**Who needs it and why**
- System builders who supply screening laboratories need a benchtop 96-channel syringe microdispenser with an XY stage for two plates. It fills or copies a whole plate in one stroke, alone or inside a larger line.

**What it must do**
- Serve all 96 wells at once, on the 8 x 12 grid at 9 mm (ANSI/SLAS 4), and 384-well plates in four passes.
- Dispense 1 to 250 µl per channel, set in steps of 0.05 µl or finer, repeatable within 5 %.
- Draw or empty 250 µl within 10 s.
- Reach 35 mm into a 44 mm deep-well block.
- Change from one plate to the other within 10 s.
- Let a worn seal be replaced one channel at a time.

**What it must fit**
- Two pieces of labware, 127.76 x 85.48 mm (ANSI/SLAS 1), up to 44 mm high and 0.3 kg each.
- RS-232 host and stage ports, 25-way; wash-station port, 15-way.
- 115 V mains, 240 W at most.

**Limits**
- Bench space 600 x 550 mm, stage travel included, rear plugs and loose accessories aside; 550 mm high; 30 kg.
- Aqueous buffers and DMSO; occasional drips on the stage.
- Nothing may sink or shift when power fails.
- Moving gaps stay 25 mm open (ISO 13854), or trapping a finger cuts the drive without software. An emergency stop cuts all motion.

**Business**
- 150 a year. A premium instrument: accuracy comes before cost.
- We assemble and test in house, and buy from casting, moulding, machining, sheet-metal, printing, glass and electronics suppliers.

## Design

**What the brief comes down to**

Three things size the machine: the drag of 96 seals, the overhang of the stage, and the height of a 44 mm block that must pass under the needles.

**1. Ninety-six glass syringes, one plunger plate**

A row of eight channels stepping across the plate would need twelve strokes. At 6 s each that is 72 s, against 10 s allowed. So 96 glass barrels stand in the grid, and one plate moves every plunger.

The bore is 2.3 mm, or 4.155 mm² of area. A stroke of 70 mm gives 291 µl. A 4.6 mm bore would need a quarter of the stroke, but a 5 µm motor step would then move 83 nl, which misses 50 nl. With 2.3 mm it moves 21 nl.

**2. Seals that one motor can push**

A PTFE tip touching the glass over its full 9 mm would have 65 mm² of contact. At 10 MPa and a friction of 0.08 that is 52 N each, or 5 kN in all. Each tip therefore has only two lips, 0.25 mm wide:
- Contact: 2 x π x 2.3 x 0.25 = 3.6 mm².
- Drag: 96 x 3.6 x 10 x 0.08 = 277 N, taken as 300 N.

The rods are 1.6 mm stainless wire with headed ends. Their heads sit in the plunger plate under a rubber pad and a cover.

**3. Glass that is never clamped**

Seat plate and top plate locate the barrels, with 0.3 mm of end play. This keeps clamping force off the glass, but 0.3 x 4.155 = 1.25 µl is more than the smallest dose. Every draw is therefore overdrawn, and priming shots back into the source seat the barrels before metering. At the lower stop the tips stand 1.5 mm above the bore floors.

**4. The plates rise; the head stays still**

A descending head would carry the plunger screw and motor with it, and add its 55 mm of travel to a 479 mm column. That leaves 16 mm under the limit. Here the head is bolted to the frame and the stage lifts.

Lift and plungers share one pair of size-15 rails, 51 mm apart, on a 12 mm upright. Separate pairs would have to be aligned to each other.
- **Plungers:** 300 N acts 122 mm ahead of the screw, a couple of 37 N·m. Blocks 43 mm apart take 850 N per pair, or 425 N each.
- **Lift:** with the stage fully forward, an estimated 6.6 kg with labware hangs about 190 mm ahead of the screw. That is 12 N·m, or 290 N per pair; the deck's sideways overhang adds some 4 N·m.

**5. Screws that hold without power**

Both vertical axes use Tr12 x 2 screws with preloaded bronze nuts. The lead angle is 3.3°, below the 5.7° friction angle of greased bronze on steel (friction 0.1; the torques below allow for 0.15), so neither axis needs a brake. Two angular-contact bearings take the thrust at the top; the lower bearing floats.
- **Plungers:** 600 N rated needs 600 x 5.5 mm x 0.215 = 0.71 N·m at the screw. The motor gives 0.75 N·m at standstill at 1.5 A, and the 20:40 belt doubles it. At the motor's full 1 N·m the belt pulls 105 N, against 180 N allowed.
- **Lift:** 300 N rated needs 0.35 N·m; a second motor of the same type drives it directly.

**6. A stage thin enough to pass under the needles**

With the lift down, the nest seats are at 95 mm, a 44 mm block tops out at 139 mm, and the needles end at 151 mm: 12 mm of room. Miniature rails 10 mm high under each moving plate would add 19 mm and use that up. Instead, 3 x 2 mm ball races are bonded into the plates' edges. Bed, saddle and deck together are 28 mm high.

Each stage axis has a small stepper and a 6 mm screw of 6 mm lead. At 50 % efficiency 50 N needs 95 N·mm of the motor's 190. The force needed is estimated at 20 N, still to be tested. The X screw lies 6 mm under the deck, so its motor hangs below and drives through a 1:1 belt.

**7. Plates and needles that find each other**

Each nest pocket is 0.6 mm over the nominal footprint, and three 5 N spring pins push the plate to one corner. A sliding acetal guide holds the needles near their tips. It hangs 5.5 mm above the tips, so they do not park wet in its holes, and the plate lifts it by up to 35 mm.

**8. Stopping on a finger**

Two relays in series feed all four drivers. The stop button opens both; ribbon switches under the table's edge and the knee open one, and the other then drops out. After a trip, the red button lets the lift back off upward.

**Making 150 a year**

- No moulds or stamping dies; most changes cost only a new program.
- Frame, head and stage plates: 6061-T6, milled. Inside corners have cutter radii, and dowels locate the joints that set alignment.
- Head posts, guide posts and rest rod: 303 stainless, turned.
- Housing: 1.5 mm steel, laser-cut, bent and powder-coated. Guard: 5 mm acrylic, laser-cut and cemented.
- Belt and coupling covers: printed PA12, because their hollow shapes would be slow to mill.
- Bought: barrels with needles, rails, races, screws, bearings, motors, belts, switches, 24 V supply.

**Cables**

- Motor and sensor leads to the moving stage leave four coded plugs in the right panel in slack loops, and are tied to an anchor at each moving end. The ribbon switches plug into the left panel.
- Supply and controller stand on opposite ribs. Home switches, motors and ports plug into the controller.

**Assembly and service**

1. Upright with rails on the base; carriages; left rib.
2. Vertical drives, shelf by shelf from the bottom; plunger plate; lintel; right rib.
3. Head built aside, barrels lowered in, then bolted on through the bridge.
4. Plungers, pad, cover, plunger motor and belt.
5. Knee, table, stage; then electrics, panels and guard.

For a worn seal, twelve cover screws come out and one plunger lifts through its 2.7 mm hole. The old tip is cut off; a new one is pressed on and sized to its barrel.

**Check against the brief**

- 96 wells at 9 mm: met. 384-well passes: met; they need 2.25 mm of offset, and each nest has at least 3 mm. The 3.375 mm of a 1536-well plate is not reached at the rear.
- 250 µl: met, 60 mm of the 70 mm stroke. Steps: met, 21 nl. Repeatability from 1 µl: to be tested.
- 250 µl in 10 s: not shown yet. At 10 mm/s it takes 6 s, before ramps, but the motor then turns at 600 rpm; its torque curve must show the 0.18 N·m that 300 N of drag needs there.
- Reach: met, 40.5 mm.
- Plate change: 2 x 52.5/20 + 163/80 = 7.3 s, before ramps. Open until the stage force is measured and the lift and X motors are checked for torque at 600 and 800 rpm.
- Single-seal replacement: met, but it needs the sizing die.
- Labware size, height and mass: met; the largest standard plate has 0.1 mm of play, a 44 mm block has 12 mm of room, and the 6.6 kg with labware is 65 N on a lift rated 300 N.
- Ports: met, 25-way socket and plug, 15-way socket. Power: met, 156 W output is about 175 W drawn.
- Bench space: met without the hood, 543 x 481 mm; open with it. Height: met, 479 mm.
- Mass: about 25 kg without the hood, an estimate; to be weighed with it.
- Buffers and DMSO: glass, PTFE and stainless suit them; the needle cement is to be tested.
- Drips: to be tested. The ways have no seals, and 50 mm of the Y ways lies open in front of the deck at home; covers or wipers for them have to be drawn.
- Power failure: sinking is met, by self-locking screws on the vertical axes. Shifting is to be tested: the level stage axes have no brake, only friction.
- Finger safety: missed in places. The plunger plate closes to 4.5 mm, watched only by software; the rest rod comes within 0.5 mm of the bench; the nests rise to the needles unsensed; the rear edges of saddle and deck close to 1 mm from the column, those of the nests to 0.7 mm; under the stage, the Y nut's post and the X motor's bracket close on the Y screw's bearing plate, the post to 1.5 mm. Before release the machine needs an interlocked hood, not yet in the model below, that keeps hands out of all five and stops every drive without software when opened. How it fits the 57 x 69 mm of bench and about 5 kg that are left, and how a line's gripper reaches the nests, have to be worked out.
- Emergency stop: met; with its plug out the drives stay off. The loose box must be set clear of the deck, and only the user sees to that: it still needs a fixed place outside the deck's sweep.
- Cost: not costed.

design.py (build123d, millimetres) builds the pieces and their assembly, and ends with product, the parts list, where each made piece names the folder of its shop programs. Part 1 of 4:

FILE: design.py
"""96-channel syringe microdispenser with a lifting two-nest XY stage."""
import functools
import math

from build123d import *


UP, DOWN, RIGHT, LEFT, BACK, FRONT = (0, 0, 1), (0, 0, -1), (1, 0, 0), (-1, 0, 0), (0, 1, 0), (0, -1, 0)
SIDES = (-1, 1)
PITCH = {2.5: 0.45, 3: 0.5, 4: 0.7, 5: 0.8, 6: 1.0, 8: 1.25}
CLEARANCE = {2.5: 2.9, 3: 3.4, 4: 4.5, 5: 5.5, 6: 6.6}
RELIEF = {(3, 4.9): 0.9, (3, 6): 1.3, (6, 8): 1.5}  # width of the thread relief, by stud and shoulder
COUNTERBORE = {3: 6.2, 4: 8.2, 5: 9.5, 6: 11.0}
DOWEL_D, DOWEL_L, DOWEL_TIGHT, DOWEL_FREE = 4, 12, 3.98, 4.02  # ISO 2338 pins, each pressed into one plate and a slip fit in the other
DOWEL_SLOT, DOWEL_FLOAT = 4.06, 0.5  # where faces already place a plate one way, its pin stands in a slot and floats so far each way

# Column
SHEET, BEND_R = 1.5, 1.5
HALF_WIDTH, COLUMN_DEPTH, COLUMN_TOP = 112.8, 219, 479
FLAT_HALF, FACET_ANGLE = 76.5, 27
FACET_Y = (HALF_WIDTH - FLAT_HALF) * math.tan(math.radians(FACET_ANGLE))
FRONT_FLANGE_Y, REAR_FLANGE_Y, TOP_FLANGE_Z = 42, 199, 460
OPENING_HALF, OPENING_TOP = 47.5, 400
WINDOW_W, WINDOW_H, WINDOW_Z = 40, 13, 454.5
PANEL_SCREW_Y, PANEL_SCREW_Z, BASE_SCREW_Z = (31, 209), (142, 273, 404), 10
TOP_SCREW_Y, TOP_SCREW_Z, TOP_SCREW_X = 121, 468.5, 60
LINTEL_SCREW_X, RIB_FACE_SCREW_Z = 32.5, (32, 394)
BUTTON_OFFSET, BUTTON_Z, RESET_Z = 13, (381.5, 356.5, 331.5), 212.5
DSUB_Z, DSUBS = 131.5, ((169, 25), (121, 25), (73, 15))
DSUB_SIZE = {25: (47.04, 38.4, 42.5), 15: (33.32, 24.7, 28.8)}  # IEC 60807-3 shells B and A: fixing centres, a socket's nose, the cut-out for rear mounting
DSUB_NOSE_W, DSUB_CUT_W, DSUB_PLUG = 7.9, 11.4, (39.8, 9.2)  # the shell of a size B plug goes over a socket's nose
PINCH_SOCKET = (140, 27)
STAGE_SOCKET_AT, STAGE_SOCKET_IN, STAGE_PLUG_OUT = ((114, 62), (126, 88), (140, 62), (152, 88)), 14, 44  # Y sensor, Y motor, X sensor, X motor
INLET, STOP_SOCKET, FAN, FAN_HOLES, INLET_HOLES = (82, 75), (-82, 75), (0, 400), 50, 40
FAN_T, FAN_HOLE = 25, 4.4  # a stock fan's holes are plain, so it is bolted through

# Frame
FOOT_H, BASE_T = 4, 12
BASE_TOP = FOOT_H + BASE_T
TOE_W, TOE_Y, FORK_Y, TOE_ROUND, TOE_ROUND_Y, TOE_PILOT = 22.5, -99, -23.5, 2, 14, 2
FEET = [(s * (HALF_WIDTH - TOE_W / 2), y) for s in SIDES for y in (TOE_Y + 12, COLUMN_DEPTH - 14)]
EARTH_STUDS, REAR_EARTH = ((85, 140), (102, 140), (85, 55), (-85, 165), (68, 25)), (60, 28)  # inlet, top, right, left, front
EARTH_STUD = EARTH_STUDS[0]
UPRIGHT_Y, UPRIGHT_T, UPRIGHT_TOP, UPRIGHT_SCREW_X, DOWEL_X = 31, 12, 472, (-40, 0, 40), 14
BASE_DOWEL_D, BASE_DOWEL_L, BASE_DOWEL_TIGHT, BASE_DOWEL_FREE, BASE_DOWEL_SLOT = 5, 16, 4.98, 5.02, 5.06  # pressed into the upright; the base has a hole and a slot for them
UPRIGHT_BACK, UPRIGHT_MID = UPRIGHT_Y + UPRIGHT_T, UPRIGHT_Y + UPRIGHT_T / 2
RIB_T, RIB_BACK, RIB_TOP, RIB_FOOT_Y, RIB_SCREW_Z = 8, 180, 412, (16, 100, 168), (50, 125, 245, 370)
RIB_DOWEL_Z = (87, 310)
RIB_X, RIB_OUT = OPENING_HALF + RIB_T / 2, OPENING_HALF + RIB_T
LINTEL_T, LINTEL_SCREW_Y = 8, (13, 24)
RAIL_X, RAIL_W, RAIL_H, RAIL_SEAT, RAIL_PITCH, RAIL_LENGTH = 25.5, 15, 10, 0.5, 40, 379  # MGN15
RAIL_ROOM = 0.4  # the left rail is pushed against its seat's outer flank; the right one is free, and is set parallel to it
RAIL_SEAT_X = (-RAIL_X + RAIL_ROOM / 2, RAIL_X)
RAIL_Z = BASE_TOP + 0.5
RAIL_HOLES = [22 + RAIL_PITCH * k for k in range(10)]
BLOCK_W, BLOCK_L, BLOCK_H, BLOCK_HOLES = 32, 42.1, 16, (25, 20)  # MGN15C

# Vertical drives: the lift's is drawn here, the plungers' is the same and stands higher
DRIVE_RISE = (0, 245)
SCREW_Y, TRAVEL, LEAD = 73, 70, 2
LIFT_DOWN, PLUNGER_DOWN = 38, 2
TAIL_TOP, TAIL_T, THRUST_T, SHELF_BACK, SHELF_SCREW_Y = 35, 10, 18, 96, (52, 90)
ARM_H, ARM_NECK, ARM_HALF, NUT_HOLES, ARM_SCREW = 24, 10, 22, 20, 6.5
STOP_Y, STOP_LOW, STOP_POSTS = 49.5, 5, (25, 10)  # the lift's post stops the nests 1 short of the needles
THRUST_Z = TAIL_TOP + STOP_LOW + ARM_H + TRAVEL + STOP_POSTS[1]
THRUST_TOP = THRUST_Z + THRUST_T
BEARING_PROUD = 0.3  # the cap always clamps the outer rings, whatever their width
BEARING_TOP = THRUST_TOP + BEARING_PROUD
LIFT_UP = TRAVEL + STOP_POSTS[1] - STOP_POSTS[0] - LIFT_DOWN
ARM_Z = [TAIL_TOP + STOP_LOW + ARM_H / 2 + rise + down for rise, down in zip(DRIVE_RISE, (LIFT_DOWN, PLUNGER_DOWN))]
SLOT_W, SLOT_Z = 14, (33, 140.5)
SLOT_THROAT, SLOT_MOUTH = 11, 1.5  # behind its mouth the slot is too narrow for a finger
CAP_W, CAP_T, CAP_HOLES = 34, 3, 24
MOTOR_SHELF_Z, MOTOR_SHELF_T, MOTOR_PLATE_T, COUPLING_Z = 208, 8, 6, 179
BELT_CENTRES, BELT_W, PULLEY_Z, MOTOR_PLATE_Y = 74.4, 9, 419, (122, 172)  # GT belt of 3 mm pitch and 80 teeth
MOTOR_Y = SCREW_Y + BELT_CENTRES
NEMA23_HOLES, NEMA23_PILOT, NEMA11_SIDE, NEMA11_L, NEMA11_HOLES, NEMA11_PILOT = 47.14, 38.1, 28, 51.5, 23, 22
CARRIAGE_HALF, CARRIAGE_H, CARRIAGE_T, CARRIAGE_Z = 46, 86, (12, 18), (64, 229.5)
BLOCK_GRIP, ARM_GRIP = 8.5, 6.5  # what is left of a carriage under the heads of its screws
CARRIAGE_BACK = UPRIGHT_Y + RAIL_SEAT - BLOCK_H
CARRIAGE_FACE = CARRIAGE_BACK - CARRIAGE_T[0]
BLOCK_Z = (CARRIAGE_H / 4, 3 * CARRIAGE_H / 4)
SENSOR_T, SENSOR_HOLES, SENSOR_GAP = 7, ((-9.5, -15.5), (9.5, -15.5)), 1.8  # the beam is 3 inside the fork's tips
FLAG_T, FLAG_L, FLAG_W, FLAG_H, FLAG_HOLES, FLAG_DROP = 1, 24, 15, 7.3, ((-5, 10.5), (5, 10.5)), 4  # each passes its beam by 2 or more before the stop
FLAG_ROOM = FLAG_H + 0.3

# Head
WELL_PITCH, ARRAY_Y = 9, -49  # ANSI/SLAS 4-2004
WELLS = [(WELL_PITCH * (i - 5.5), ARRAY_Y + WELL_PITCH * (j - 3.5)) for j in range(8) for i in range(12)]
HEAD_HALF, HEAD_REAR, HEAD_FRONT, HEAD_SIDE_T = 63, -6, -92, 8
HEAD_IN, HEAD_X = HEAD_HALF - HEAD_SIDE_T, HEAD_HALF - HEAD_SIDE_T / 2
BACK_Y, BACK_T, BRIDGE_Z, BRIDGE_SCREW_X, BRIDGE_SCREW_Z, BRIDGE_SCREW_SUNK = -4, 8, 195.5, 40, (202, 221), 4
BRIDGE_TOP = CARRIAGE_Z[1] - PLUNGER_DOWN - 1.5
BACK_MID, PLATE_REAR = BACK_Y - BACK_T / 2, BACK_Y - BACK_T - 0.3
SEAT_Z, SEAT_T, MIDDLE_Z, MIDDLE_T, TOP_Z, TOP_T = 201, 10, 242, 3.5, 302, 7
SEAT_TOP, MIDDLE_TOP = SEAT_Z + SEAT_T, MIDDLE_Z + MIDDLE_T
PILLAR_Y, SIDE_SCREW_Z, POST_Y, MIDDLE_SCREW_Y, TOP_SCREW_AT, SEAT_SCREW_Y = -21, (232, 262, 285), -87, -28, 45, (-22, -49, -78)
SIDE_DOWEL_Z, SEAT_DOWEL_Y, TOP_DOWEL_X = (222, 274), -31, 35
POST_STEP, POST_STEP_W = 2.5, 9
BARREL_D, BARREL_L, BARREL_SEAT, BORE_D, BORE_FLOOR = 6.5, 98, 5, 2.3, 4.5  # 2.3 x 70 stroke = 290 ul
BARREL_Z = SEAT_TOP - BARREL_SEAT
BARREL_PLAY = 0.3
TIP_SQUEEZE, TIP_BODY_D, TIP_LIP, TIP_LIP_GAP = 0.04, 2.1, 0.25, 0.8  # only two narrow lips touch the glass, both over the rod's steel core: 3.6 mm2 and 2 to 3 N of drag a tip
NEEDLE_D, NEEDLE_BORE, NEEDLE_Z = 0.72, 0.41, 151  # 22 gauge; the tips hang free under the guide, and reach 40.5 into a deep-well block
TIP_Z, TIP_L, TIP_SOCKET, ROD_D, ROD_HEAD_D, ROD_HEAD_H, PLUNGER_HOLE = 214, 9, 8.2, 1.6, 3.5, 1, 2.7
PLUNGER_Z, PLUNGER_T, COVER_T, TONGUE_HALF = CARRIAGE_Z[1] + CARRIAGE_H, 12, 6, 44
PLUNGER_TOP = PLUNGER_Z + PLUNGER_T
PLUNGER_SCREWS, PLUNGER_DOWELS = [(s * x, y) for s in SIDES for x, y in ((21, 2), (30, 11))], [(s * 39.5, 11) for s in SIDES]
PAD_HALF, PAD_T, HEAD_PROUD = (53, 34.5), 2, 0.4  # a rubber pad holds every rod head down on its seat
ROD_Z = TIP_Z + TIP_L - TIP_SOCKET
COVER_SCREWS = [(29 * i, ARRAY_Y + 38.5 * j) for i in range(-2, 3) for j in (-1, 0, 1) if j or abs(i) == 2]
EAR_T, EAR_OUT, EAR_Y, EAR_SCREW_X, EAR_SCREW_Y = 5, 74, (-90, -8), 59.5, (-58, -40)
GUIDE_POST_X, GUIDE_POST_Y, GUIDE_POST_D, EAR_HOLE = 68, (-79, -19), 4.9, 5.2
GUIDE_Z, GUIDE_T, GUIDE_HALF, GUIDE_Y, GUIDE_SCREW_X, GUIDE_SCREW_Y = 156.5, 9.5, 53, (-91, -13), 58.5, (-71, -27)
GUIDE_TAB_T, GUIDE_TAB_W, GUIDE_TAB_OUT, GUIDE_HOLE, GUIDE_RELIEF, RUNNER_T = 2.5, 9, 62.5, 1.5, 7.5, 4
RUNNER_TOP, GUIDE_TRAVEL = GUIDE_Z + RUNNER_T, SEAT_Z - GUIDE_Z - GUIDE_T
STRIP_HALF, STRIP_W, STRIP_H, LEDGE_T, STRIP_SCREW_X = 58, 7, 6, 3, 45
CLIP_HALF, CLIP_T = 10, 3.6
GUARD_T, GUARD_Z, GUARD_SCREW_Y, GUARD_SCREW_Z, GUARD_NOTCH_Z = 5, (214, 247, 311.5), -16.5, (254, 296), 239.5
GUARD_PAD_T, GUARD_PAD_Y, GUARD_PAD_H = 2, (-29, -10), 13  # over two diameters of acrylic all round the screw's centre

# Stage, at home: saddle at the rear, deck at the right
TABLE_Z, TABLE_T, TABLE_HALF, STAGE_FRONT, STAGE_REAR = 86, 13, 68.5, -222, -2
TABLE_SCREWS, TABLE_DOWELS, TABLE_SIDE_HOLE = ((-29, -204), (47.5, -204), (-55, -36), (55, -36)), [(s * 50, -18) for s in SIDES], (-216, 5.5)
KNEE_L, KNEE_H, KNEE_BOLT_Z, KNEE_DOWEL_Z = 30, 20, 79, 70
KNEE_MID = CARRIAGE_FACE - KNEE_L / 2
KNEE_SCREWS, KNEE_DOWELS = [(s * 12, KNEE_MID + j * 8.5) for s in SIDES for j in SIDES], [(s * 37, KNEE_MID) for s in SIDES]
PINCH_T, PINCH_AT, PINCH_HALF = 5, (-67, -66), 44
REST_Y, REST_D, REST_L, REST_STUDS = -213, 8, 35.5, (6, 10)
PLATE_T, WAY_GAP, RACE_H, RACE_W, BALL_D = 9.5, 0.6, 3, 2, 2
RACE_GROOVE, RACE_CHAMFER = RACE_H + 0.06, 0.3  # every race is bonded on the floor of its groove, with 0.03 for the glue on each flank
BED_Z = TABLE_Z + TABLE_T
SADDLE_Z = BED_Z + PLATE_T + 0.5
DECK_Z, DECK_T = SADDLE_Z + PLATE_T + 0.5, 8
BED_X, BED_LIP_X, BED_LIP_Y, BED_LIP, BED_POCKET, GROOVE_W, GROOVE_DEPTH = (-70, 115), 101, -100, 3, (-61, 67, -197, -45), 12, 4.5
BED_FRONT_HOLES = [sum(BED_X) / 2 + s * 25.5 for s in SIDES]
SADDLE_X, SADDLE_FRONT, SADDLE_STEP, SADDLE_LIP = (-92, 138), -172, 11.4, 4.5
SADDLE_MID = (SADDLE_FRONT + STAGE_REAR) / 2
DECK_X, DECK_HOLE, DECK_FRONT_HOLES, DECK_FRONT_HOLE_Z = (-65, 306), (302, -28), (20, 70, 195), 3
GIB_W, GIB_H, GIB_HOLE, RACE_DROP = 10.4, 6.7, 6.2, 3.7
Y_GIB_L, Y_GIB_HOLES, X_GIB_L, X_GIB_HOLES = 158, (-65, -17, 17, 65), 311, (-140, -80, -20, 40, 100, 148)
X_GIB_MID = DECK_X[0] + X_GIB_L / 2
PRELOAD_Y, PRELOAD_Z = (-137, -87, -37), 107
X_TRAVEL, X_PAST_HOME, Y_TRAVEL, Y_PAST_HOME, STAGE_LEAD = 172, 2.5, 80, 1, 6
NUT_L, NUT_W, NUT_H, NUT_AXIS, NUT_SCREWS, NUT_RELIEF = 20, 24, 10, 6, ((7, -8), (7, 8)), 1
# With the lift right down, both stage drives stay 25 from the base and the bench, the finger gap of ISO 13854
Y_SCREW_X, Y_SCREW_Z = 91, BASE_TOP + LIFT_DOWN + 25 + NEMA11_SIDE / 2
Y_NUT_Y, Y_NUT_D, Y_NUT_FLANGE, Y_NUT_HOLES, Y_POST_L, Y_POST_NOSE, Y_POST_SCREW = -107, 9, 3, 8.5, 15, 3, 3.75
Y_MOTOR_Y, Y_BEARING_Y, Y_PLATE_T, Y_EAR_T = -59, -89, 8, 5
Y_MOTOR_EAR_X, Y_BEARING_SCREW_X = (72, 110), (80, 102)
Y_SCREW_L, X_SCREW_L = 102, 194  # each stage screw is held in a pair of bearings at its driven end; only its nut guides the other
COUPLING_GUARD_R, COUPLING_GUARD_T, COUPLING_GUARD_SCREWS = 8.3, 1.6, ((76.5, -75), (76.5, -84))
X_SCREW_Y, X_SCREW_Z, X_NUT_X = -134, DECK_Z - NUT_AXIS, 122
X_BELT_CENTRES, X_BELT_W = 30, 6  # GT2 belt of 44 teeth, straight down to the motor
X_MOTOR_Z = X_SCREW_Z - X_BELT_CENTRES
BELT_COVER_W, BELT_COVER_H, BELT_COVER_T, COVER_EAR, COVER_EAR_Z = 18, 17, 2, 12, 101.5
BELT_ROOF, BELT_ROOF_GAP = 1.5, 1  # the cover's roof stands so far over the pulley, and as far under a channel in the deck
X_PLATE_T, X_WEB_T, X_WEB_REAR, X_BAR_Z, X_PLATE_SUNK, X_PLATE_SCREW_Y = 18, 6, -110.5, 106, 6, (-153.5, -113, -78)
X_PLATE_OUT = SADDLE_X[1] + X_PLATE_T
X_FLAG, Y_FLAG = (149.5, -60), (138.5, -95)
X_SENSOR_Z, Y_SENSOR_Z = (z - SENSOR_GAP + SENSOR_HOLES[0][1] for z in (DECK_Z, X_BAR_Z))
Y_MOTOR_ANCHOR, Y_SENSOR_ANCHOR_X, X_SENSOR_ANCHOR_Y = (109.6, -16), 157, -38
FLANGE, BEARING_W, BEARING_SEAT = 1, 4, 9.02  # F684 bearing, held by retaining compound
NEST_X, NEST_Y, NEST_PITCH, NEST_T, NEST_H = 2, -47, 163, 6, 14
FOOTPRINT, NEST_PLAY = (127.76, 85.48), 0.6  # ANSI/SLAS 1-2004: within 0.25 at the corners and 0.5 between them
POCKET_X, POCKET_Y = ((side + NEST_PLAY) / 2 for side in FOOTPRINT)
TAB_X, TAB_Y, TAB_ROUND, REAR_TABS, SIDE_TAB = 67, 45.3, 2, ((-32, -17.5), (17.5, 32)), (18, 39)
NEST_LEAD_IN, NEST_LEAD_ANGLE, NEST_LEAD_R, CORNER_RELIEF = 2.6, 30, 0.6, 2.2  # the walls gather a plate from 1.5 aside; the reliefs clear even a sharp corner
NEST_SCREWS = [(i * 45, j * 28) for i in SIDES for j in SIDES]
PIN_SEAT, PIN_OUT = 6.02, 0.9  # the 4 mm pins stand 1.1 into the pocket, so a plate sets them back by 0.5, the smallest by 0.12 and the largest by 0.88
NEST_PINS = ((-53, -POCKET_Y - PIN_OUT), (54, -POCKET_Y - PIN_OUT), (POCKET_X + PIN_OUT, -33))

# Electrics
PCB_T, CONTROLLER_SIZE, CONTROLLER_AT, CONTROLLER_GAP = 1.6, (122, 160), (118, 270), 8
CONTROLLER_HOLES = [(i * 55, j * 74) for i in SIDES for j in (-1, 0, 1)]
REAR_EDGE, FRONT_EDGE, LOW_EDGE, TOP_EDGE = (-1, 0), (1, 0), (0, -1), (0, 1)
BOARD_SOCKETS = {  # edge of the controller, place along it
    "stop": (REAR_EDGE, -63.5), "lift sensor": (REAR_EDGE, -51), "supply": (REAR_EDGE, -38), "lift motor": (REAR_EDGE, -14), "plunger sensor": (REAR_EDGE, 13.5), "plunger motor": (REAR_EDGE, 40),
    "serial port": (LOW_EDGE, -46), "X motor": (LOW_EDGE, -34), "X sensor": (LOW_EDGE, -22), "Y motor": (LOW_EDGE, -8), "Y sensor": (LOW_EDGE, 4), "stage port": (LOW_EDGE, 16), "pinch": (LOW_EDGE, 29), "wash port": (LOW_EDGE, 43),
    "fan": (TOP_EDGE, -37), "display": (TOP_EDGE, 4), "button 5": (TOP_EDGE, 20), "button 4": (TOP_EDGE, 30), "button 1": (TOP_EDGE, 42),
    "button 2": (FRONT_EDGE, 63), "button 3": (FRONT_EDGE, 38), "button 6": (FRONT_EDGE, -57.5)}
DISPLAY_SIZE, DISPLAY_GAP = (76, 34), 20
DISPLAY_HOLES = [(i * 33, j * 12) for i in SIDES for j in SIDES]
SUPPLY_AT, SUPPLY_HOLES, SUPPLY_SUNK = (156.5, 270), (-39, 39), 1  # its screws may go in by 3 at most
TAB_H, TIE_H, CROSSING_Z = 10, 5, (440, 448)
STOP_BOX_AT, STOP_BOX_TURN, STOP_BOX = (-188.5, -7.5), 6, (65, 73, 45)
STOP_BOX_SCREWS = [(i * 25.5, j * 30) for i in SIDES for j in SIDES]
STOP_SPLIT, STOP_GLAND_AT, STOP_BOX_ASIDE = 29, 14, 100


def shape(*corners):
    """A flat outline through corners (x, y) or (x, y, radius)."""
    with BuildSketch() as sketch:
        Polygon(*[c[:2] for c in corners], align=None)
        for x, y, radius in (c for c in corners if len(c) > 2 and c[2]):
            fillet(sketch.vertices().sort_by_distance((x, y, 0))[0], radius)
    return sketch.sketch


def rect(x0, x1, y0, y1, radius=0):
    x0, x1 = sorted((x0, x1))
    return shape((x0, y0, radius), (x1, y0, radius), (x1, y1, radius), (x0, y1, radius))


def symmetric(*right_half):
    """An outline that is the same left and right of x = 0."""
    return shape(*right_half, *[(-c[0], *c[1:]) for c in reversed(right_half)])


def slot(a, b, width):
    with BuildSketch() as sketch:
        SlotCenterPoint(((a[0] + b[0]) / 2, (a[1] + b[1]) / 2), b, width)
    return sketch.sketch


def hexagon(across_flats):
    return shape(*[(across_flats / math.sqrt(3) * math.cos(k * math.pi / 3), across_flats / math.sqrt(3) * math.sin(k * math.pi / 3)) for k in range(6)])


def bent(line, thickness, radius):
    """The section of a sheet whose outside follows line, turning left at each bend."""
    ways = [(Vector(b) - Vector(a)).normalized() for a, b in zip(line, line[1:])]
    normals = [Vector(-w.Y, w.X) for w in ways]
    inside = [Vector(p) + (m + n) * (thickness / (1 + m.dot(n))) for p, m, n in zip(line, normals[:1] + normals, normals + normals[-1:])]
    is_bend = [0 < k < len(line) - 1 for k in range(len(line))]
    return shape(*[(*p, b * (radius + thickness)) for p, b in zip(line, is_bend)], *[(p.X, p.Y, b * radius) for p, b in zip(inside[::-1], is_bend)])


def pad(sketch, low, high, plane=Plane.XY, mode=Mode.ADD):
    extrude(plane.offset(low) * sketch, amount=high - low, dir=plane.z_dir, mode=mode)


def pocket(sketch, low, high, plane=Plane.XY):
    pad(sketch, low, high, plane, Mode.SUBTRACT)


def turned(*profile, mode=Mode.ADD):
    """A body of revolution about z through (radius, z)."""
    revolve(Plane.XZ * shape(*profile), Axis.Z, mode=mode)


def rounds(*steps, bore=0):
    """A stepped round body from (diameter, from z, to z), each step beginning where the last one ends."""
    turned((bore / 2, steps[0][1]), *[(d / 2, z) for d, *ends in steps for z in ends], (bore / 2, steps[-1][2]))


def on(points, z):
    return [(x, y, z) for x, y in points]


def square(side, x=0, y=0):
    return [(x + i * side / 2, y + j * side / 2) for i in SIDES for j in SIDES]


def drill(points, way, *steps, sink=0):
    """Holes from points along way; steps are (diameter, depth); sink is the mouth of a 90 degree countersink."""
    with Locations(*[Plane(p, z_dir=way) for p in points]):
        for d, depth in steps:
            Cylinder(d / 2, depth, align=(Align.CENTER, Align.CENTER, Align.MIN), mode=Mode.SUBTRACT)
        if sink:
            Cone(sink / 2, 0, sink / 2, align=(Align.CENTER, Align.CENTER, Align.MIN), mode=Mode.SUBTRACT)


def tap(points, way, d, through=0, engaged=0):
    """Tapped holes: through that thickness, or blind for a screw that goes in so far."""
    if through:
        drill(points, way, (d, through))
    else:
        drill(points, way, (d, engaged + 1.6 * PITCH[d]), (d - PITCH[d], engaged + 3.4 * PITCH[d]))


def clear(points, way, d, through, counterbore=0):
    drill(points, way, (CLEARANCE[d], through), *([(COUNTERBORE[d], counterbore)] if counterbore else []))


def dowel_seat(points, way, through=0):
    """Reamed holes that a dowel is pressed into, blind or through that thickness."""
    drill(points, way, (DOWEL_TIGHT, through or DOWEL_L / 2 + 1), sink=DOWEL_D + 0.6)


def dowel_hole(points, way, through):
    """Reamed holes that slip over a dowel."""
    drill(points, way, (DOWEL_FREE, through), sink=DOWEL_D + 0.6)


def dowel_slot(points, way, through, width=DOWEL_SLOT):
    """Slots through a plate, in which each dowel is free along way and held across it."""
    for x, y in points:
        pocket(slot(*[(x + s * DOWEL_FLOAT * way[0], y + s * DOWEL_FLOAT * way[1]) for s in SIDES], width), 0, through)


def thread(d, start, end, male=False, pitch=None):
    return {"male": male, "d": d, "pitch": pitch or PITCH[d], "from": list(start), "to": list(end)}


def place(origin, z_way, x_way=None):
    return Plane(origin, x_dir=x_way, z_dir=z_way).location


def facing(y, x=0, z=0):
    """For a plate drawn in x and z, whose thickness grows toward the front."""
    return place((x, y, z), FRONT, RIGHT)


def beside(x, y=0, z=0):
    """For a plate drawn in y and z, whose thickness grows toward the right."""
    return place((x, y, z), RIGHT, BACK)


def on_facet(side, z):
    """A button's place on the left or right facet."""
    c, s = math.cos(math.radians(FACET_ANGLE)), math.sin(math.radians(FACET_ANGLE))
    return Plane((side * (FLAT_HALF + BUTTON_OFFSET * c), BUTTON_OFFSET * s, z), x_dir=UP, z_dir=(side * s, -c, 0))


BUTTONS = [on_facet(-1, z) for z in BUTTON_Z] + [on_facet(1, z) for z in BUTTON_Z[:2]] + [on_facet(-1, RESET_Z)]
SHELF_Z = [z + rise for rise in DRIVE_RISE for z in (TAIL_TOP - TAIL_T / 2, THRUST_Z + THRUST_T / 2)] + [MOTOR_SHELF_Z + MOTOR_SHELF_T / 2]
RIB_SCREWS = [(UPRIGHT_MID, z) for z in RIB_SCREW_Z] + [(y, OPENING_TOP + LINTEL_T / 2) for y in LINTEL_SCREW_Y]
SHELF_SCREWS = [(y, z) for z in SHELF_Z for y in SHELF_SCREW_Y]
BLOCK_SCREWS = [(s * RAIL_X + i * BLOCK_HOLES[0] / 2, z + j * BLOCK_HOLES[1] / 2) for s in SIDES for z in BLOCK_Z for i in SIDES for j in SIDES]
BRIDGE_SCREWS = [(s * BRIDGE_SCREW_X, z) for s in SIDES for z in BRIDGE_SCREW_Z]
BRIDGE_DOWELS = [(s * BRIDGE_SCREW_X, sum(BRIDGE_SCREW_Z) / 2) for s in SIDES]
SIDE_PANEL_SCREWS = [(y, z) for y in PANEL_SCREW_Y for z in (BASE_SCREW_Z, *PANEL_SCREW_Z)] + [(TOP_SCREW_Y, TOP_SCREW_Z)]
FRONT_SCREWS = [(s * RIB_X, z) for s in SIDES for z in RIB_FACE_SCREW_Z] + [(s * LINTEL_SCREW_X, OPENING_TOP + LINTEL_T / 2) for s in SIDES]
Y_GIB_X = (BED_X[0] - WAY_GAP, BED_X[1] + WAY_GAP)
X_RACE_Y = (SADDLE_FRONT + SADDLE_STEP, STAGE_REAR - SADDLE_STEP)
X_GIB_Y = (X_RACE_Y[0] - WAY_GAP, X_RACE_Y[1] + WAY_GAP)
Y_GIB_SCREWS = [(x + s * GIB_HOLE, SADDLE_MID + y) for s, x in zip(SIDES, Y_GIB_X) for y in Y_GIB_HOLES]
X_GIB_SCREWS = [(X_GIB_MID + s * x, y + s * GIB_HOLE) for s, y in zip(SIDES, X_GIB_Y) for x in X_GIB_HOLES]
# The rear X gib shifts in its holes: it is clamped on to the balls with 100 N while its screws are tightened, through these holes in saddle and bed
GIB_ACCESS = X_GIB_SCREWS[len(X_GIB_HOLES):]
Y_PLATE_SCREWS = [(x, Y_BEARING_Y - Y_PLATE_T / 2) for x in Y_BEARING_SCREW_X]
Y_EAR_SCREWS = [(x, Y_MOTOR_Y - Y_PLATE_T / 2) for x in Y_MOTOR_EAR_X]
Y_POST_SCREWS = [(Y_SCREW_X, Y_NUT_Y + s * Y_POST_SCREW) for s in SIDES]
X_NUT_SCREWS = [(X_NUT_X + u, X_SCREW_Y + v) for u, v in NUT_SCREWS]
BELT_COVER_SCREWS = [(X_SCREW_Y + s * COVER_EAR, COVER_EAR_Z) for s in SIDES]


# Frame

def fork_outline():
    inner = HALF_WIDTH - TOE_W
    return symmetric((inner, FORK_Y, 3.5), (inner, TOE_Y, 4), (HALF_WIDTH, TOE_Y, 4), (HALF_WIDTH, TOE_ROUND_Y))


def make_base(rounded=True):
    with BuildPart() as part:
        pad(fork_outline(), 0, BASE_T)
        if rounded:
            fillet(part.edges().group_by(Axis.Z)[-1].sort_by(Axis.Y)[:-1], TOE_ROUND)
        pad(symmetric((HALF_WIDTH, TOE_ROUND_Y), (HALF_WIDTH, COLUMN_DEPTH, 3)), 0, BASE_T)
        for s in SIDES if rounded else ():  # the rounding runs out before the side panels
            end = Plane((s * (HALF_WIDTH + TOE_PILOT / 2), TOE_ROUND_Y, BASE_T), x_dir=(-s, 0, 0), z_dir=(0, s, 0))
            with BuildSketch(end) as cutter:
                Rectangle(TOE_PILOT / 2 + TOE_ROUND, TOE_ROUND, align=(Align.MIN, Align.MAX))
                with Locations((TOE_PILOT / 2 + TOE_ROUND, -TOE_ROUND)):
                    Circle(TOE_ROUND, mode=Mode.SUBTRACT)
            revolve(cutter.sketch, Axis(end.origin, (0, 0, -s)), 90, mode=Mode.SUBTRACT)
        clear([(x, UPRIGHT_MID, 0) for x in UPRIGHT_SCREW_X], UP, 5, BASE_T, 5.5)
        clear([(s * RIB_X, y, 0) for s in SIDES for y in RIB_FOOT_Y], UP, 4, BASE_T, 4.5)
        drill([(-DOWEL_X, UPRIGHT_MID, BASE_T)], DOWN, (BASE_DOWEL_FREE, BASE_T), sink=BASE_DOWEL_D + 0.6)
        dowel_slot([(DOWEL_X, UPRIGHT_MID)], (1, 0), BASE_T, BASE_DOWEL_SLOT)
        tap(on(EARTH_STUDS, 0), UP, 4, through=BASE_T)
        for s in SIDES:
            tap([(s * HALF_WIDTH, y, BASE_SCREW_Z - FOOT_H) for y in PANEL_SCREW_Y], (-s, 0, 0), 3, engaged=5)
    return part.part


def make_upright():
    with BuildPart() as part:
        pad(rect(-OPENING_HALF, OPENING_HALF, BASE_TOP, UPRIGHT_TOP), 0, UPRIGHT_T)
        for s, x in zip(SIDES, RAIL_SEAT_X):
            pocket(rect(x - (RAIL_W + RAIL_ROOM) / 2, x + (RAIL_W + RAIL_ROOM) / 2, 0, OPENING_TOP + 7, 5.5), UPRIGHT_T - RAIL_SEAT, UPRIGHT_T)
            tap([(s * RAIL_X, z, 0) for z in RAIL_HOLES], UP, 3, through=UPRIGHT_T)
            tap([(s * OPENING_HALF, z, UPRIGHT_T / 2) for z in RIB_SCREW_Z], (-s, 0, 0), 4, engaged=8)
            dowel_seat([(s * OPENING_HALF, z, UPRIGHT_T / 2) for z in RIB_DOWEL_Z], (-s, 0, 0))
        for rise in DRIVE_RISE:
            ends = (0, SLOT_Z[0] + rise + SLOT_W / 2), (0, SLOT_Z[1] + rise - SLOT_W / 2)
            pocket(slot(*ends, SLOT_W), UPRIGHT_T - SLOT_MOUTH, UPRIGHT_T)
            pocket(slot(*ends, SLOT_THROAT), 0, UPRIGHT_T)
        clear(on(BRIDGE_SCREWS, 0), UP, 5, UPRIGHT_T, BRIDGE_SCREW_SUNK)
        dowel_hole(on(BRIDGE_DOWELS, UPRIGHT_T), DOWN, UPRIGHT_T)
        tap([(x, WINDOW_Z + z, 0) for x, z in DISPLAY_HOLES], UP, 3, through=UPRIGHT_T)
        tap([(x, BASE_TOP, UPRIGHT_T / 2) for x in UPRIGHT_SCREW_X], BACK, 5, engaged=9.5)
        drill([(s * DOWEL_X, BASE_TOP, UPRIGHT_T / 2) for s in SIDES], BACK, (BASE_DOWEL_TIGHT, BASE_DOWEL_L / 2 + 2), sink=BASE_DOWEL_D + 0.8)
    return part.part


def make_rib():
    with BuildPart() as part:
        pad(rect(SHEET, RIB_BACK, BASE_TOP, RIB_TOP), 0, RIB_T)
        for low, high, back in ((45, 180, 160), (215, 325, 144)):
            pocket(rect(108, back, low, high, 10), 0, RIB_T)
        clear(on(RIB_SCREWS + SHELF_SCREWS, 0), UP, 4, RIB_T)
        dowel_slot([(UPRIGHT_MID, z) for z in RIB_DOWEL_Z], (0, 1), RIB_T)  # the base sets the rib's height, these pins its depth
        dowel_slot([(SCREW_Y, z) for z in SHELF_Z], (1, 0), RIB_T)  # the upright sets a shelf's depth, its pin its height
        clear([(SUPPLY_AT[0], SUPPLY_AT[1] + z, 0) for z in SUPPLY_HOLES], UP, 3, RIB_T, SUPPLY_SUNK)
        tap([(CONTROLLER_AT[0] + y, CONTROLLER_AT[1] + z, 0) for y, z in CONTROLLER_HOLES], UP, 3, through=RIB_T)
        tap([(y, BASE_TOP, RIB_T / 2) for y in RIB_FOOT_Y], BACK, 4, engaged=8.5)
        tap([(y, RIB_TOP, RIB_T / 2) for y in MOTOR_PLATE_Y], FRONT, 4, engaged=10)
        tap([(SHEET, z, RIB_T / 2) for z in RIB_FACE_SCREW_Z], RIGHT, 3, engaged=5)
    return part.part


def make_lintel():
    with BuildPart() as part:
        pad(rect(-OPENING_HALF, OPENING_HALF, SHEET, UPRIGHT_Y), 0, LINTEL_T)
        for s in SIDES:
            tap([(s * OPENING_HALF, y, LINTEL_T / 2) for y in LINTEL_SCREW_Y], (-s, 0, 0), 4, engaged=8)
            tap([(s * LINTEL_SCREW_X, SHEET, LINTEL_T / 2)], BACK, 3, engaged=5)
    return part.part


def shelf(thickness, back=SHELF_BACK):
    """A plate between the ribs, drawn about its lead screw. It butts on the upright, and is pinned to the left rib only."""
    pad(rect(-OPENING_HALF, OPENING_HALF, UPRIGHT_BACK - SCREW_Y, back - SCREW_Y), 0, thickness)
    for s in SIDES:
        tap([(s * OPENING_HALF, y - SCREW_Y, thickness / 2) for y in SHELF_SCREW_Y], (-s, 0, 0), 4, engaged=8)
    dowel_seat([(-OPENING_HALF, 0, thickness / 2)], RIGHT)


def make_tail_shelf():
    with BuildPart() as part:
        shelf(TAIL_T)
        drill([(0, 0, TAIL_T)], DOWN, (19, TAIL_T), (22, 8), sink=23)  # 608 bearing, floating
        tap([(0, STOP_Y - SCREW_Y, 0)], UP, 5, through=TAIL_T)
        tap([(ARM_HALF + SENSOR_GAP - v, u, 0) for u, v in SENSOR_HOLES], UP, 3, through=TAIL_T)
    return part.part


def make_thrust_shelf():
    with BuildPart() as part:
        shelf(THRUST_T)
        drill([(0, 0, THRUST_T)], DOWN, (19, THRUST_T), (22, 14 - BEARING_PROUD), sink=23)  # a pair of 708 bearings
        tap(on(square(CAP_HOLES), THRUST_T), DOWN, 3, engaged=7)
        tap([(0, STOP_Y - SCREW_Y, 0)], UP, 4, engaged=8)
    return part.part


def make_bearing_cap():
    with BuildPart() as part:
        pad(rect(-CAP_W / 2, CAP_W / 2, -CAP_W / 2, CAP_W / 2, 3), 0, CAP_T)
        drill([(0, 0, 0)], UP, (19, CAP_T))
        clear(on(square(CAP_HOLES), 0), UP, 3, CAP_T)
    return part.part


def make_motor_shelf():
    with BuildPart() as part:
        shelf(MOTOR_SHELF_T, back=2 * SCREW_Y - UPRIGHT_BACK)
        drill([(0, 0, MOTOR_SHELF_T)], DOWN, (NEMA23_PILOT + 0.1, MOTOR_SHELF_T), sink=NEMA23_PILOT + 1.1)  # NEMA 23
        clear(on(square(NEMA23_HOLES), 0), UP, 4, MOTOR_SHELF_T)
    return part.part


def make_motor_plate():
    with BuildPart() as part:
        pad(rect(-RIB_OUT - 4, RIB_OUT + 4, -35, 35, 4), 0, MOTOR_PLATE_T)
        drill([(0, 0, 0)], UP, (NEMA23_PILOT + 0.1, MOTOR_PLATE_T), sink=NEMA23_PILOT + 1.1)  # NEMA 23
        clear(on(square(NEMA23_HOLES), 0), UP, 4, MOTOR_PLATE_T)
        for s in SIDES:
            for y in MOTOR_PLATE_Y:  # slots to tension the belt
                pocket(slot((s * RIB_X, y - MOTOR_Y - 2), (s * RIB_X, y - MOTOR_Y + 2), CLEARANCE[4]), 0, MOTOR_PLATE_T)
    return part.part


def carriage(axis):
    thick = CARRIAGE_T[axis]
    pad(rect(-CARRIAGE_HALF, CARRIAGE_HALF, 0, CARRIAGE_H), 0, thick)
    clear(on(BLOCK_SCREWS, thick), DOWN, 3, thick, thick - BLOCK_GRIP)
    clear([(0, ARM_Z[axis] - CARRIAGE_Z[axis] + s * ARM_SCREW, thick) for s in SIDES], DOWN, 5, thick, thick - ARM_GRIP)


def make_lift_carriage():
    with BuildPart() as part:
        carriage(0)
        tap([(s * RAIL_X, KNEE_BOLT_Z - CARRIAGE_Z[0], 0) for s in SIDES], UP, 6, through=CARRIAGE_T[0])
        dowel_hole([(s * RAIL_X, KNEE_DOWEL_Z - CARRIAGE_Z[0], CARRIAGE_T[0]) for s in SIDES], DOWN, CARRIAGE_T[0])
    return part.part


def make_plunger_carriage():
    with BuildPart() as part:
        carriage(1)
        tap([(x, CARRIAGE_H, CARRIAGE_BACK - y) for x, y in PLUNGER_SCREWS], FRONT, 5, engaged=13.5)
        dowel_seat([(x, CARRIAGE_H, CARRIAGE_BACK - y) for x, y in PLUNGER_DOWELS], FRONT)
    return part.part


def make_nut_arm():
    with BuildPart() as part:
        tip = CARRIAGE_BACK - SCREW_Y
        pad(symmetric((ARM_NECK / 2, tip), (ARM_NECK / 2, -19, 6.5), (ARM_HALF, -19, 3), (ARM_HALF, 19, 3)), 0, ARM_H)
        drill([(0, 0, ARM_H)], DOWN, (20.1, ARM_H), sink=21.1)
        tap(on(square(NUT_HOLES), ARM_H), DOWN, 4, engaged=7)
        tap([(0, tip, ARM_H / 2 + s * ARM_SCREW) for s in SIDES], BACK, 5, engaged=13.5)
        tap([(ARM_HALF, v, ARM_H / 2 - FLAG_DROP + u) for u, v in FLAG_HOLES], LEFT, 3, engaged=4)
    return part.part


def make_flag():
    with BuildPart() as part:
        pad(bent([(-FLAG_T / 2, FLAG_H), (-FLAG_T / 2, 0), (FLAG_W, 0)], FLAG_T, FLAG_T), -FLAG_L / 2, FLAG_L / 2, Plane.YZ)
        clear(on(FLAG_HOLES, 0), UP, 3, FLAG_T)
    return part.part


# Head

def make_bridge():
    with BuildPart() as part:
        height = BRIDGE_TOP - BRIDGE_Z
        pad(rect(-CARRIAGE_HALF, CARRIAGE_HALF, BACK_Y, UPRIGHT_Y), 0, height)
        pocket(rect(-RAIL_X - 9, RAIL_X + 9, CARRIAGE_BACK, UPRIGHT_BACK, 6.5), 0, height)
        clear([(x, BACK_Y, z - BRIDGE_Z) for x, z in BRIDGE_SCREWS], BACK, 5, UPRIGHT_Y - BACK_Y)
        for y, way in ((BACK_Y, BACK), (UPRIGHT_Y, FRONT)):
            dowel_seat([(x, y, z - BRIDGE_Z) for x, z in BRIDGE_DOWELS], way)
    return part.part


def make_head_back():
    with BuildPart() as part:
        pad(rect(-HEAD_IN, HEAD_IN, BRIDGE_Z, TOP_Z), 0, BACK_T)
        tap(on(BRIDGE_SCREWS, 0), UP, 5, through=BACK_T)
        dowel_hole(on(BRIDGE_DOWELS, 0), UP, BACK_T)
        for s in SIDES:
            tap([(s * HEAD_IN, z, BACK_T / 2) for z in SIDE_SCREW_Z], (-s, 0, 0), 4, engaged=8.5)
            tap([(s * TOP_SCREW_AT, TOP_Z, BACK_T / 2)], FRONT, 3, engaged=5)
            dowel_seat([(s * HEAD_IN, z, BACK_T / 2) for z in SIDE_DOWEL_Z], (-s, 0, 0))
            dowel_seat([(s * TOP_DOWEL_X, TOP_Z, BACK_T / 2)], FRONT)
    return part.part


def head_side(outside):
    """outside: the face, z = 0 or its thickness, that looks away from the syringes."""
    pad(shape((HEAD_FRONT, SEAT_TOP), (STAGE_REAR, SEAT_TOP), (STAGE_REAR, TOP_Z), (PILLAR_Y, TOP_Z), (PILLAR_Y, MIDDLE_Z, 2.5), (HEAD_FRONT, MIDDLE_Z)), 0, HEAD_SIDE_T)
    clear([(BACK_MID, z, outside) for z in SIDE_SCREW_Z], DOWN if outside else UP, 4, HEAD_SIDE_T, 4.5)
    dowel_hole([(BACK_MID, z, HEAD_SIDE_T - outside) for z in SIDE_DOWEL_Z], UP if outside else DOWN, HEAD_SIDE_T)
    dowel_seat([(SEAT_DOWEL_Y, SEAT_TOP, HEAD_SIDE_T / 2)], BACK)
    tap([(GUARD_SCREW_Y, z, 0) for z in GUARD_SCREW_Z], UP, 3, through=HEAD_SIDE_T)
    tap([(y, SEAT_TOP, HEAD_SIDE_T / 2) for y in SEAT_SCREW_Y], BACK, 3, engaged=9.5)
    tap([(y, MIDDLE_Z, HEAD_SIDE_T / 2) for y in (POST_Y, MIDDLE_SCREW_Y)], FRONT, 3, engaged=6.5)


def make_left_head_side():
    with BuildPart() as part:
        head_side(0)
    return part.part


def make_right_head_side():
    with BuildPart() as part:
        head_side(HEAD_SIDE_T)
    return part.part

def make_seat_plate():
    with BuildPart() as part:
        pad(rect(-HEAD_HALF, HEAD_HALF, HEAD_FRONT - STRIP_W, PLATE_REAR), 0, SEAT_T)
        pocket(rect(-HEAD_HALF, HEAD_HALF, HEAD_FRONT - STRIP_W, HEAD_FRONT), LEDGE_T, SEAT_T)
        drill(on(WELLS, SEAT_T), DOWN, (2.2, SEAT_T), (BARREL_D + 0.1, BARREL_SEAT), sink=BARREL_D + 0.9)
        clear([(s * HEAD_X, y, 0) for s in SIDES for y in SEAT_SCREW_Y], UP, 3, SEAT_T, 3.5)
        dowel_hole([(-HEAD_X, SEAT_DOWEL_Y, SEAT_T)], DOWN, SEAT_T)
        dowel_slot([(HEAD_X, SEAT_DOWEL_Y)], (1, 0), SEAT_T)
        tap([(s * EAR_SCREW_X, y, 0) for s in SIDES for y in EAR_SCREW_Y], UP, 3, through=SEAT_T)
        clear([(k * STRIP_SCREW_X, HEAD_FRONT - STRIP_W / 2, 0) for k in (-1, 0, 1)], UP, 2.5, LEDGE_T)
    return part.part


def make_middle_plate():
    with BuildPart() as part:
        pad(symmetric((HEAD_HALF, HEAD_FRONT), (HEAD_HALF, PILLAR_Y - 3), (HEAD_IN - 0.3, PILLAR_Y - 3, 2.5), (HEAD_IN - 0.3, PLATE_REAR)), 0, MIDDLE_T)
        drill(on(WELLS, MIDDLE_T), DOWN, (BARREL_D + 0.7, MIDDLE_T), sink=BARREL_D + 1.3)  # it only steadies the barrels: seat and top plate locate them
        clear([(s * HEAD_X, y, 0) for s in SIDES for y in (POST_Y, MIDDLE_SCREW_Y)], UP, 3, MIDDLE_T)
    return part.part


TOP_PLATE_SCREWS, HEAD_POSTS = ([(s * x, y) for s in SIDES] for x, y in ((TOP_SCREW_AT, BACK_MID), (HEAD_X, POST_Y)))


def make_top_plate():
    with BuildPart() as part:
        pad(rect(-HEAD_HALF, HEAD_HALF, HEAD_FRONT, BACK_Y), 0, TOP_T)
        drill(on(WELLS, 0), UP, (2.8, TOP_T), (BARREL_D + 0.1, BARREL_Z + BARREL_L + BARREL_PLAY - TOP_Z), sink=BARREL_D + 0.9)
        drill(on(WELLS, TOP_T), DOWN, sink=4.4)
        for s in SIDES:
            pocket(rect(s * (HEAD_HALF - POST_STEP_W), s * 2 * HEAD_HALF, 2 * HEAD_FRONT, HEAD_FRONT + POST_STEP_W, 3.2), TOP_T - POST_STEP, TOP_T)
        clear(on(TOP_PLATE_SCREWS + HEAD_POSTS, 0), UP, 3, TOP_T)
        dowel_hole([(s * TOP_DOWEL_X, BACK_MID, 0) for s in SIDES], UP, TOP_T)
    return part.part


def post_profile(d, length, stud, stud_d=3):
    """From the tip of the threaded stud, over its relief, up to the top of the shank."""
    r, relief = stud_d / 2, RELIEF[stud_d, d]
    root = r - 0.7 * PITCH[stud_d]
    return [(0, -stud), (root, -stud), (r, -stud + r - root), (r, -relief), (root, -relief), (root, 0), (d / 2, 0), (d / 2, length)]


HEAD_POST, GUIDE_POST, POST_THREAD = (6, TOP_Z - MIDDLE_TOP, 10), (GUIDE_POST_D, SEAT_Z - RUNNER_TOP, RUNNER_T), 5.5


def make_post(d, length, stud):
    with BuildPart() as part:
        turned(*post_profile(d, length, stud), (0, length))
        tap([(0, 0, length)], DOWN, 3, engaged=POST_THREAD)
    return part.part


def make_head_post():
    return make_post(*HEAD_POST)


def make_guide_post():
    return make_post(*GUIDE_POST)


def make_ear():
    with BuildPart() as part:
        pad(shape((HEAD_IN + 0.2, EAR_Y[0]), (EAR_OUT, EAR_Y[0], 3), (EAR_OUT, EAR_Y[1], 3), (HEAD_IN + 0.2, EAR_Y[1])), 0, EAR_T)
        for y in GUIDE_SCREW_Y:  # the guide's tabs and screws rise here
            pocket(rect(0, GUIDE_TAB_OUT + 0.6, y - GUIDE_TAB_W / 2 - 1, y + GUIDE_TAB_W / 2 + 1, 2.1), 0, EAR_T)
        drill([(GUIDE_POST_X, y, 0) for y in GUIDE_POST_Y], UP, (EAR_HOLE, EAR_T), sink=EAR_HOLE + 0.6)
        drill([(EAR_SCREW_X, y, 0) for y in EAR_SCREW_Y], UP, (CLEARANCE[3], EAR_T), sink=6.72)
    return part.part


def make_runner():
    with BuildPart() as part:
        pad(shape((GUIDE_HALF, EAR_Y[0]), (EAR_OUT, EAR_Y[0], 3), (EAR_OUT, EAR_Y[1], 3), (GUIDE_HALF, EAR_Y[1])), 0, RUNNER_T)
        tap([(GUIDE_POST_X, y, 0) for y in GUIDE_POST_Y] + [(GUIDE_SCREW_X, y, 0) for y in GUIDE_SCREW_Y], UP, 3, through=RUNNER_T)
    return part.part


def make_needle_guide():
    with BuildPart() as part:
        pad(rect(-GUIDE_HALF, GUIDE_HALF, *GUIDE_Y), 0, GUIDE_T)  # the runners butt on its ends
        for y in GUIDE_SCREW_Y:
            near, far = y - GUIDE_TAB_W / 2, y + GUIDE_TAB_W / 2
            pad(symmetric((GUIDE_HALF, near - 3), (GUIDE_HALF, near, 2.1), (GUIDE_TAB_OUT, near, 2), (GUIDE_TAB_OUT, far, 2), (GUIDE_HALF, far, 2.1), (GUIDE_HALF, far + 3)), RUNNER_T, RUNNER_T + GUIDE_TAB_T)
        drill(on(WELLS, GUIDE_T), DOWN, (GUIDE_HOLE, GUIDE_T), sink=2.8)
        drill(on(WELLS, 0), UP, (3.2, GUIDE_RELIEF))
        drill([(s * GUIDE_SCREW_X, y, 0) for s in SIDES for y in GUIDE_SCREW_Y], UP, (3.2, GUIDE_T))  # ISO 273 fine, to place the runners
    return part.part


def make_front_strip():
    with BuildPart() as part:
        pad(rect(-STRIP_HALF, STRIP_HALF, -STRIP_W / 2, STRIP_W / 2), 0, STRIP_H)
        tap([(s * STRIP_SCREW_X, 0, 0) for s in SIDES], UP, 2.5, through=STRIP_H)
        clear([(0, 0, 0)], UP, 2.5, STRIP_H)
    return part.part


def make_clip():
    with BuildPart() as part:
        pad(rect(-CLIP_HALF, CLIP_HALF, -STRIP_W / 2 - 1.5, STRIP_W / 2), -4.5, CLIP_T)
        pocket(rect(-CLIP_HALF, CLIP_HALF, -STRIP_W / 2, STRIP_W / 2), -4.5, 0)
        tap([(0, 0, 0)], UP, 2.5, through=CLIP_T)
    return part.part


def make_plunger_plate():
    with BuildPart() as part:
        pad(symmetric((HEAD_HALF, HEAD_FRONT), (HEAD_HALF, HEAD_REAR), (TONGUE_HALF, HEAD_REAR, 4.5), (TONGUE_HALF, CARRIAGE_BACK + 2)), 0, PLUNGER_T)
        drill(on(WELLS, PLUNGER_T), DOWN, (PLUNGER_HOLE, PLUNGER_T), (ROD_HEAD_D + 0.5, ROD_HEAD_H - HEAD_PROUD))
        drill(on(WELLS, PLUNGER_T - ROD_HEAD_H + HEAD_PROUD), DOWN, sink=PLUNGER_HOLE + 0.3)
        tap(on(COVER_SCREWS, PLUNGER_T), DOWN, 3, engaged=6)
        clear(on(PLUNGER_SCREWS, PLUNGER_T), DOWN, 5, PLUNGER_T, 5.5)
        dowel_hole(on(PLUNGER_DOWELS, 0), UP, PLUNGER_T)
    return part.part


def make_plunger_cover():
    with BuildPart() as part:
        pad(rect(-HEAD_HALF, HEAD_HALF, HEAD_FRONT, HEAD_REAR), 0, COVER_T)
        pocket(pad_outline(0.5), 0, PAD_T)
        clear(on(COVER_SCREWS, 0), UP, 3, COVER_T)
    return part.part


def pad_outline(room=0):
    x, y = (half + room for half in PAD_HALF)
    return rect(-x, x, ARRAY_Y - y, ARRAY_Y + y, 3 + room)


def make_plunger_pad():
    with BuildPart() as part:
        pad(pad_outline(), 0, PAD_T)
    return part.part


ROD_L, TIP_D, TIP_NOSE_D, TIP_NOSE = PLUNGER_TOP + HEAD_PROUD - ROD_Z, BORE_D + TIP_SQUEEZE, 1.8, 1.2
STUB_D, STUB_POINT, TIP_HOLE = 1.15, 0.3, 1.14  # the stub is ground
# A tip is turned oversize, pressed on its stub, and drawn through a sizing die matched to its barrel, with which it then stays.
# A worn one is cut off, and a new one fitted in the same way
TIP_TURNED_D, TIP_TURNED_BODY_D, TIP_TURNED_HOLE = 2.4, 2.12, 1.1
BARB_ROOT, BARB_GROOVES = 0.85, [(z, z + 0.9) for z in (3, 4.6, 6.2)]  # behind the lips the tip flows into three grooves, which hold 14 N
STUB = [(STUB_D / 2 - STUB_POINT / 2, 0), (STUB_D / 2, STUB_POINT),
        *[(d / 2, z) for low, high in BARB_GROOVES for d, z in ((STUB_D, low), (BARB_ROOT, low), (BARB_ROOT, high), (STUB_D, high))],
        (STUB_D / 2, TIP_SOCKET), (ROD_D / 2, TIP_SOCKET + 0.3)]
TIP_LIPS = [(z, z + TIP_LIP) for z in (TIP_NOSE, TIP_NOSE + TIP_LIP + TIP_LIP_GAP)]


def make_plunger_rod():
    with BuildPart() as part:
        turned((0, 0), *STUB, (ROD_D / 2, ROD_L - ROD_HEAD_H), (ROD_HEAD_D / 2, ROD_L - ROD_HEAD_H), (ROD_HEAD_D / 2, ROD_L), (0, ROD_L))
    return part.part


def make_plunger_tip(sized=True):
    """sized: as it sits on its rod, not as it is turned."""
    with BuildPart() as part:
        lip, body, hole = (TIP_D / 2, TIP_BODY_D / 2, TIP_HOLE) if sized else (TIP_TURNED_D / 2, TIP_TURNED_BODY_D / 2, TIP_TURNED_HOLE)
        (a, b), (c, d) = TIP_LIPS
        turned((0, 0), (TIP_NOSE_D / 2, 0), (lip, a), (lip, b), (body, b), (body, c), (lip, c), (lip, d), (body, d + lip - body), (body, TIP_L), (0, TIP_L))
        drill([(0, 0, TIP_L)], DOWN, (hole, TIP_SOCKET))
        for groove in BARB_GROOVES if sized else ():
            rounds((hole, *[TIP_L - TIP_SOCKET + z for z in groove]), bore=BARB_ROOT)
    return part.part


def make_guard_front(low, high):
    with BuildPart() as part:
        pad(rect(-HEAD_HALF - GUARD_T, HEAD_HALF + GUARD_T, low, high), 0, GUARD_T)
    return part.part


def make_upper_guard_front():
    return make_guard_front(*GUARD_Z[1:])


def make_lower_guard_front():
    return make_guard_front(*GUARD_Z[:2])


def make_upper_guard_side():
    with BuildPart() as part:
        pad(rect(HEAD_FRONT, HEAD_REAR, *GUARD_Z[1:]), 0, GUARD_T)
        drill([(GUARD_SCREW_Y, z, 0) for z in GUARD_SCREW_Z], UP, (3.8, GUARD_T))
    return part.part


def make_guard_pad():
    with BuildPart() as part:
        pad(rect(*GUARD_PAD_Y, -GUARD_PAD_H / 2, GUARD_PAD_H / 2, 1), 0, GUARD_PAD_T)
        drill([(GUARD_SCREW_Y, 0, 0)], UP, (3.8, GUARD_PAD_T))
    return part.part


def make_lower_guard_side():
    with BuildPart() as part:
        pad(rect(HEAD_FRONT, HEAD_REAR, *GUARD_Z[:2]), 0, GUARD_T)
        for y0, y1 in ((GUIDE_POST_Y[0] - 7, GUIDE_POST_Y[0] + 8), (GUIDE_POST_Y[1] - 7, 0)):  # the guide posts rise here
            pocket(rect(y0, y1, SEAT_Z, GUARD_NOTCH_Z, 2), 0, GUARD_T)
    return part.part


# Stage

def make_table():
    with BuildPart() as part:
        pad(symmetric((TABLE_HALF, STAGE_FRONT), (TABLE_HALF, STAGE_REAR), (TONGUE_HALF, STAGE_REAR, 4.5), (TONGUE_HALF, CARRIAGE_FACE)), 0, TABLE_T)
        clear(on(TABLE_SCREWS, 0), UP, 4, TABLE_T, 4.5)
        clear(on(KNEE_SCREWS, TABLE_T), DOWN, 5, TABLE_T, 5.5)
        dowel_hole(on(KNEE_DOWELS, 0), UP, TABLE_T)
        dowel_seat(on(TABLE_DOWELS, TABLE_T), DOWN, TABLE_T)
        drill([(-TABLE_HALF, *TABLE_SIDE_HOLE)], RIGHT, (1.6, 4))
        tap([(0, REST_Y, 0)], UP, 6, through=TABLE_T)
    return part.part


def make_knee():
    with BuildPart() as part:
        foot = TABLE_Z - KNEE_H
        pad(rect(-TONGUE_HALF, TONGUE_HALF, CARRIAGE_FACE - KNEE_L, CARRIAGE_FACE), 0, KNEE_H)
        tap(on(KNEE_SCREWS, KNEE_H), DOWN, 5, engaged=8.5)
        dowel_seat(on(KNEE_DOWELS, KNEE_H), DOWN, KNEE_H)
        clear([(s * RAIL_X, CARRIAGE_FACE, KNEE_BOLT_Z - foot) for s in SIDES], FRONT, 6, KNEE_L)
        dowel_seat([(s * RAIL_X, CARRIAGE_FACE, KNEE_DOWEL_Z - foot) for s in SIDES], FRONT)
    return part.part


def make_rest_rod():
    with BuildPart() as part:
        low, high = (post_profile(REST_D, REST_L, stud, 6)[:-1] for stud in REST_STUDS)
        turned(*low, *[(r, REST_L - z) for r, z in reversed(high)])
    return part.part


RACE_Z = PLATE_T + 0.5 - RACE_DROP
Y_SLOT = (Y_NUT_Y - Y_POST_L / 2 + Y_PAST_HOME - Y_TRAVEL - 1, Y_NUT_Y + Y_POST_L / 2 + Y_PAST_HOME)
Y_STOP = (Y_SCREW_X, Y_SLOT[0] + 1 - Y_POST_NOSE - 5.5 / 2)  # the post's nose meets the head of this screw, 1 before the slot's end
X_SLOT = (X_NUT_X - NUT_L / 2 + X_PAST_HOME - X_TRAVEL, X_NUT_X + NUT_L / 2 + X_PAST_HOME)
X_SLOT_Y = [X_SCREW_Y + s * (NUT_W / 2 + 2.2) for s in SIDES]
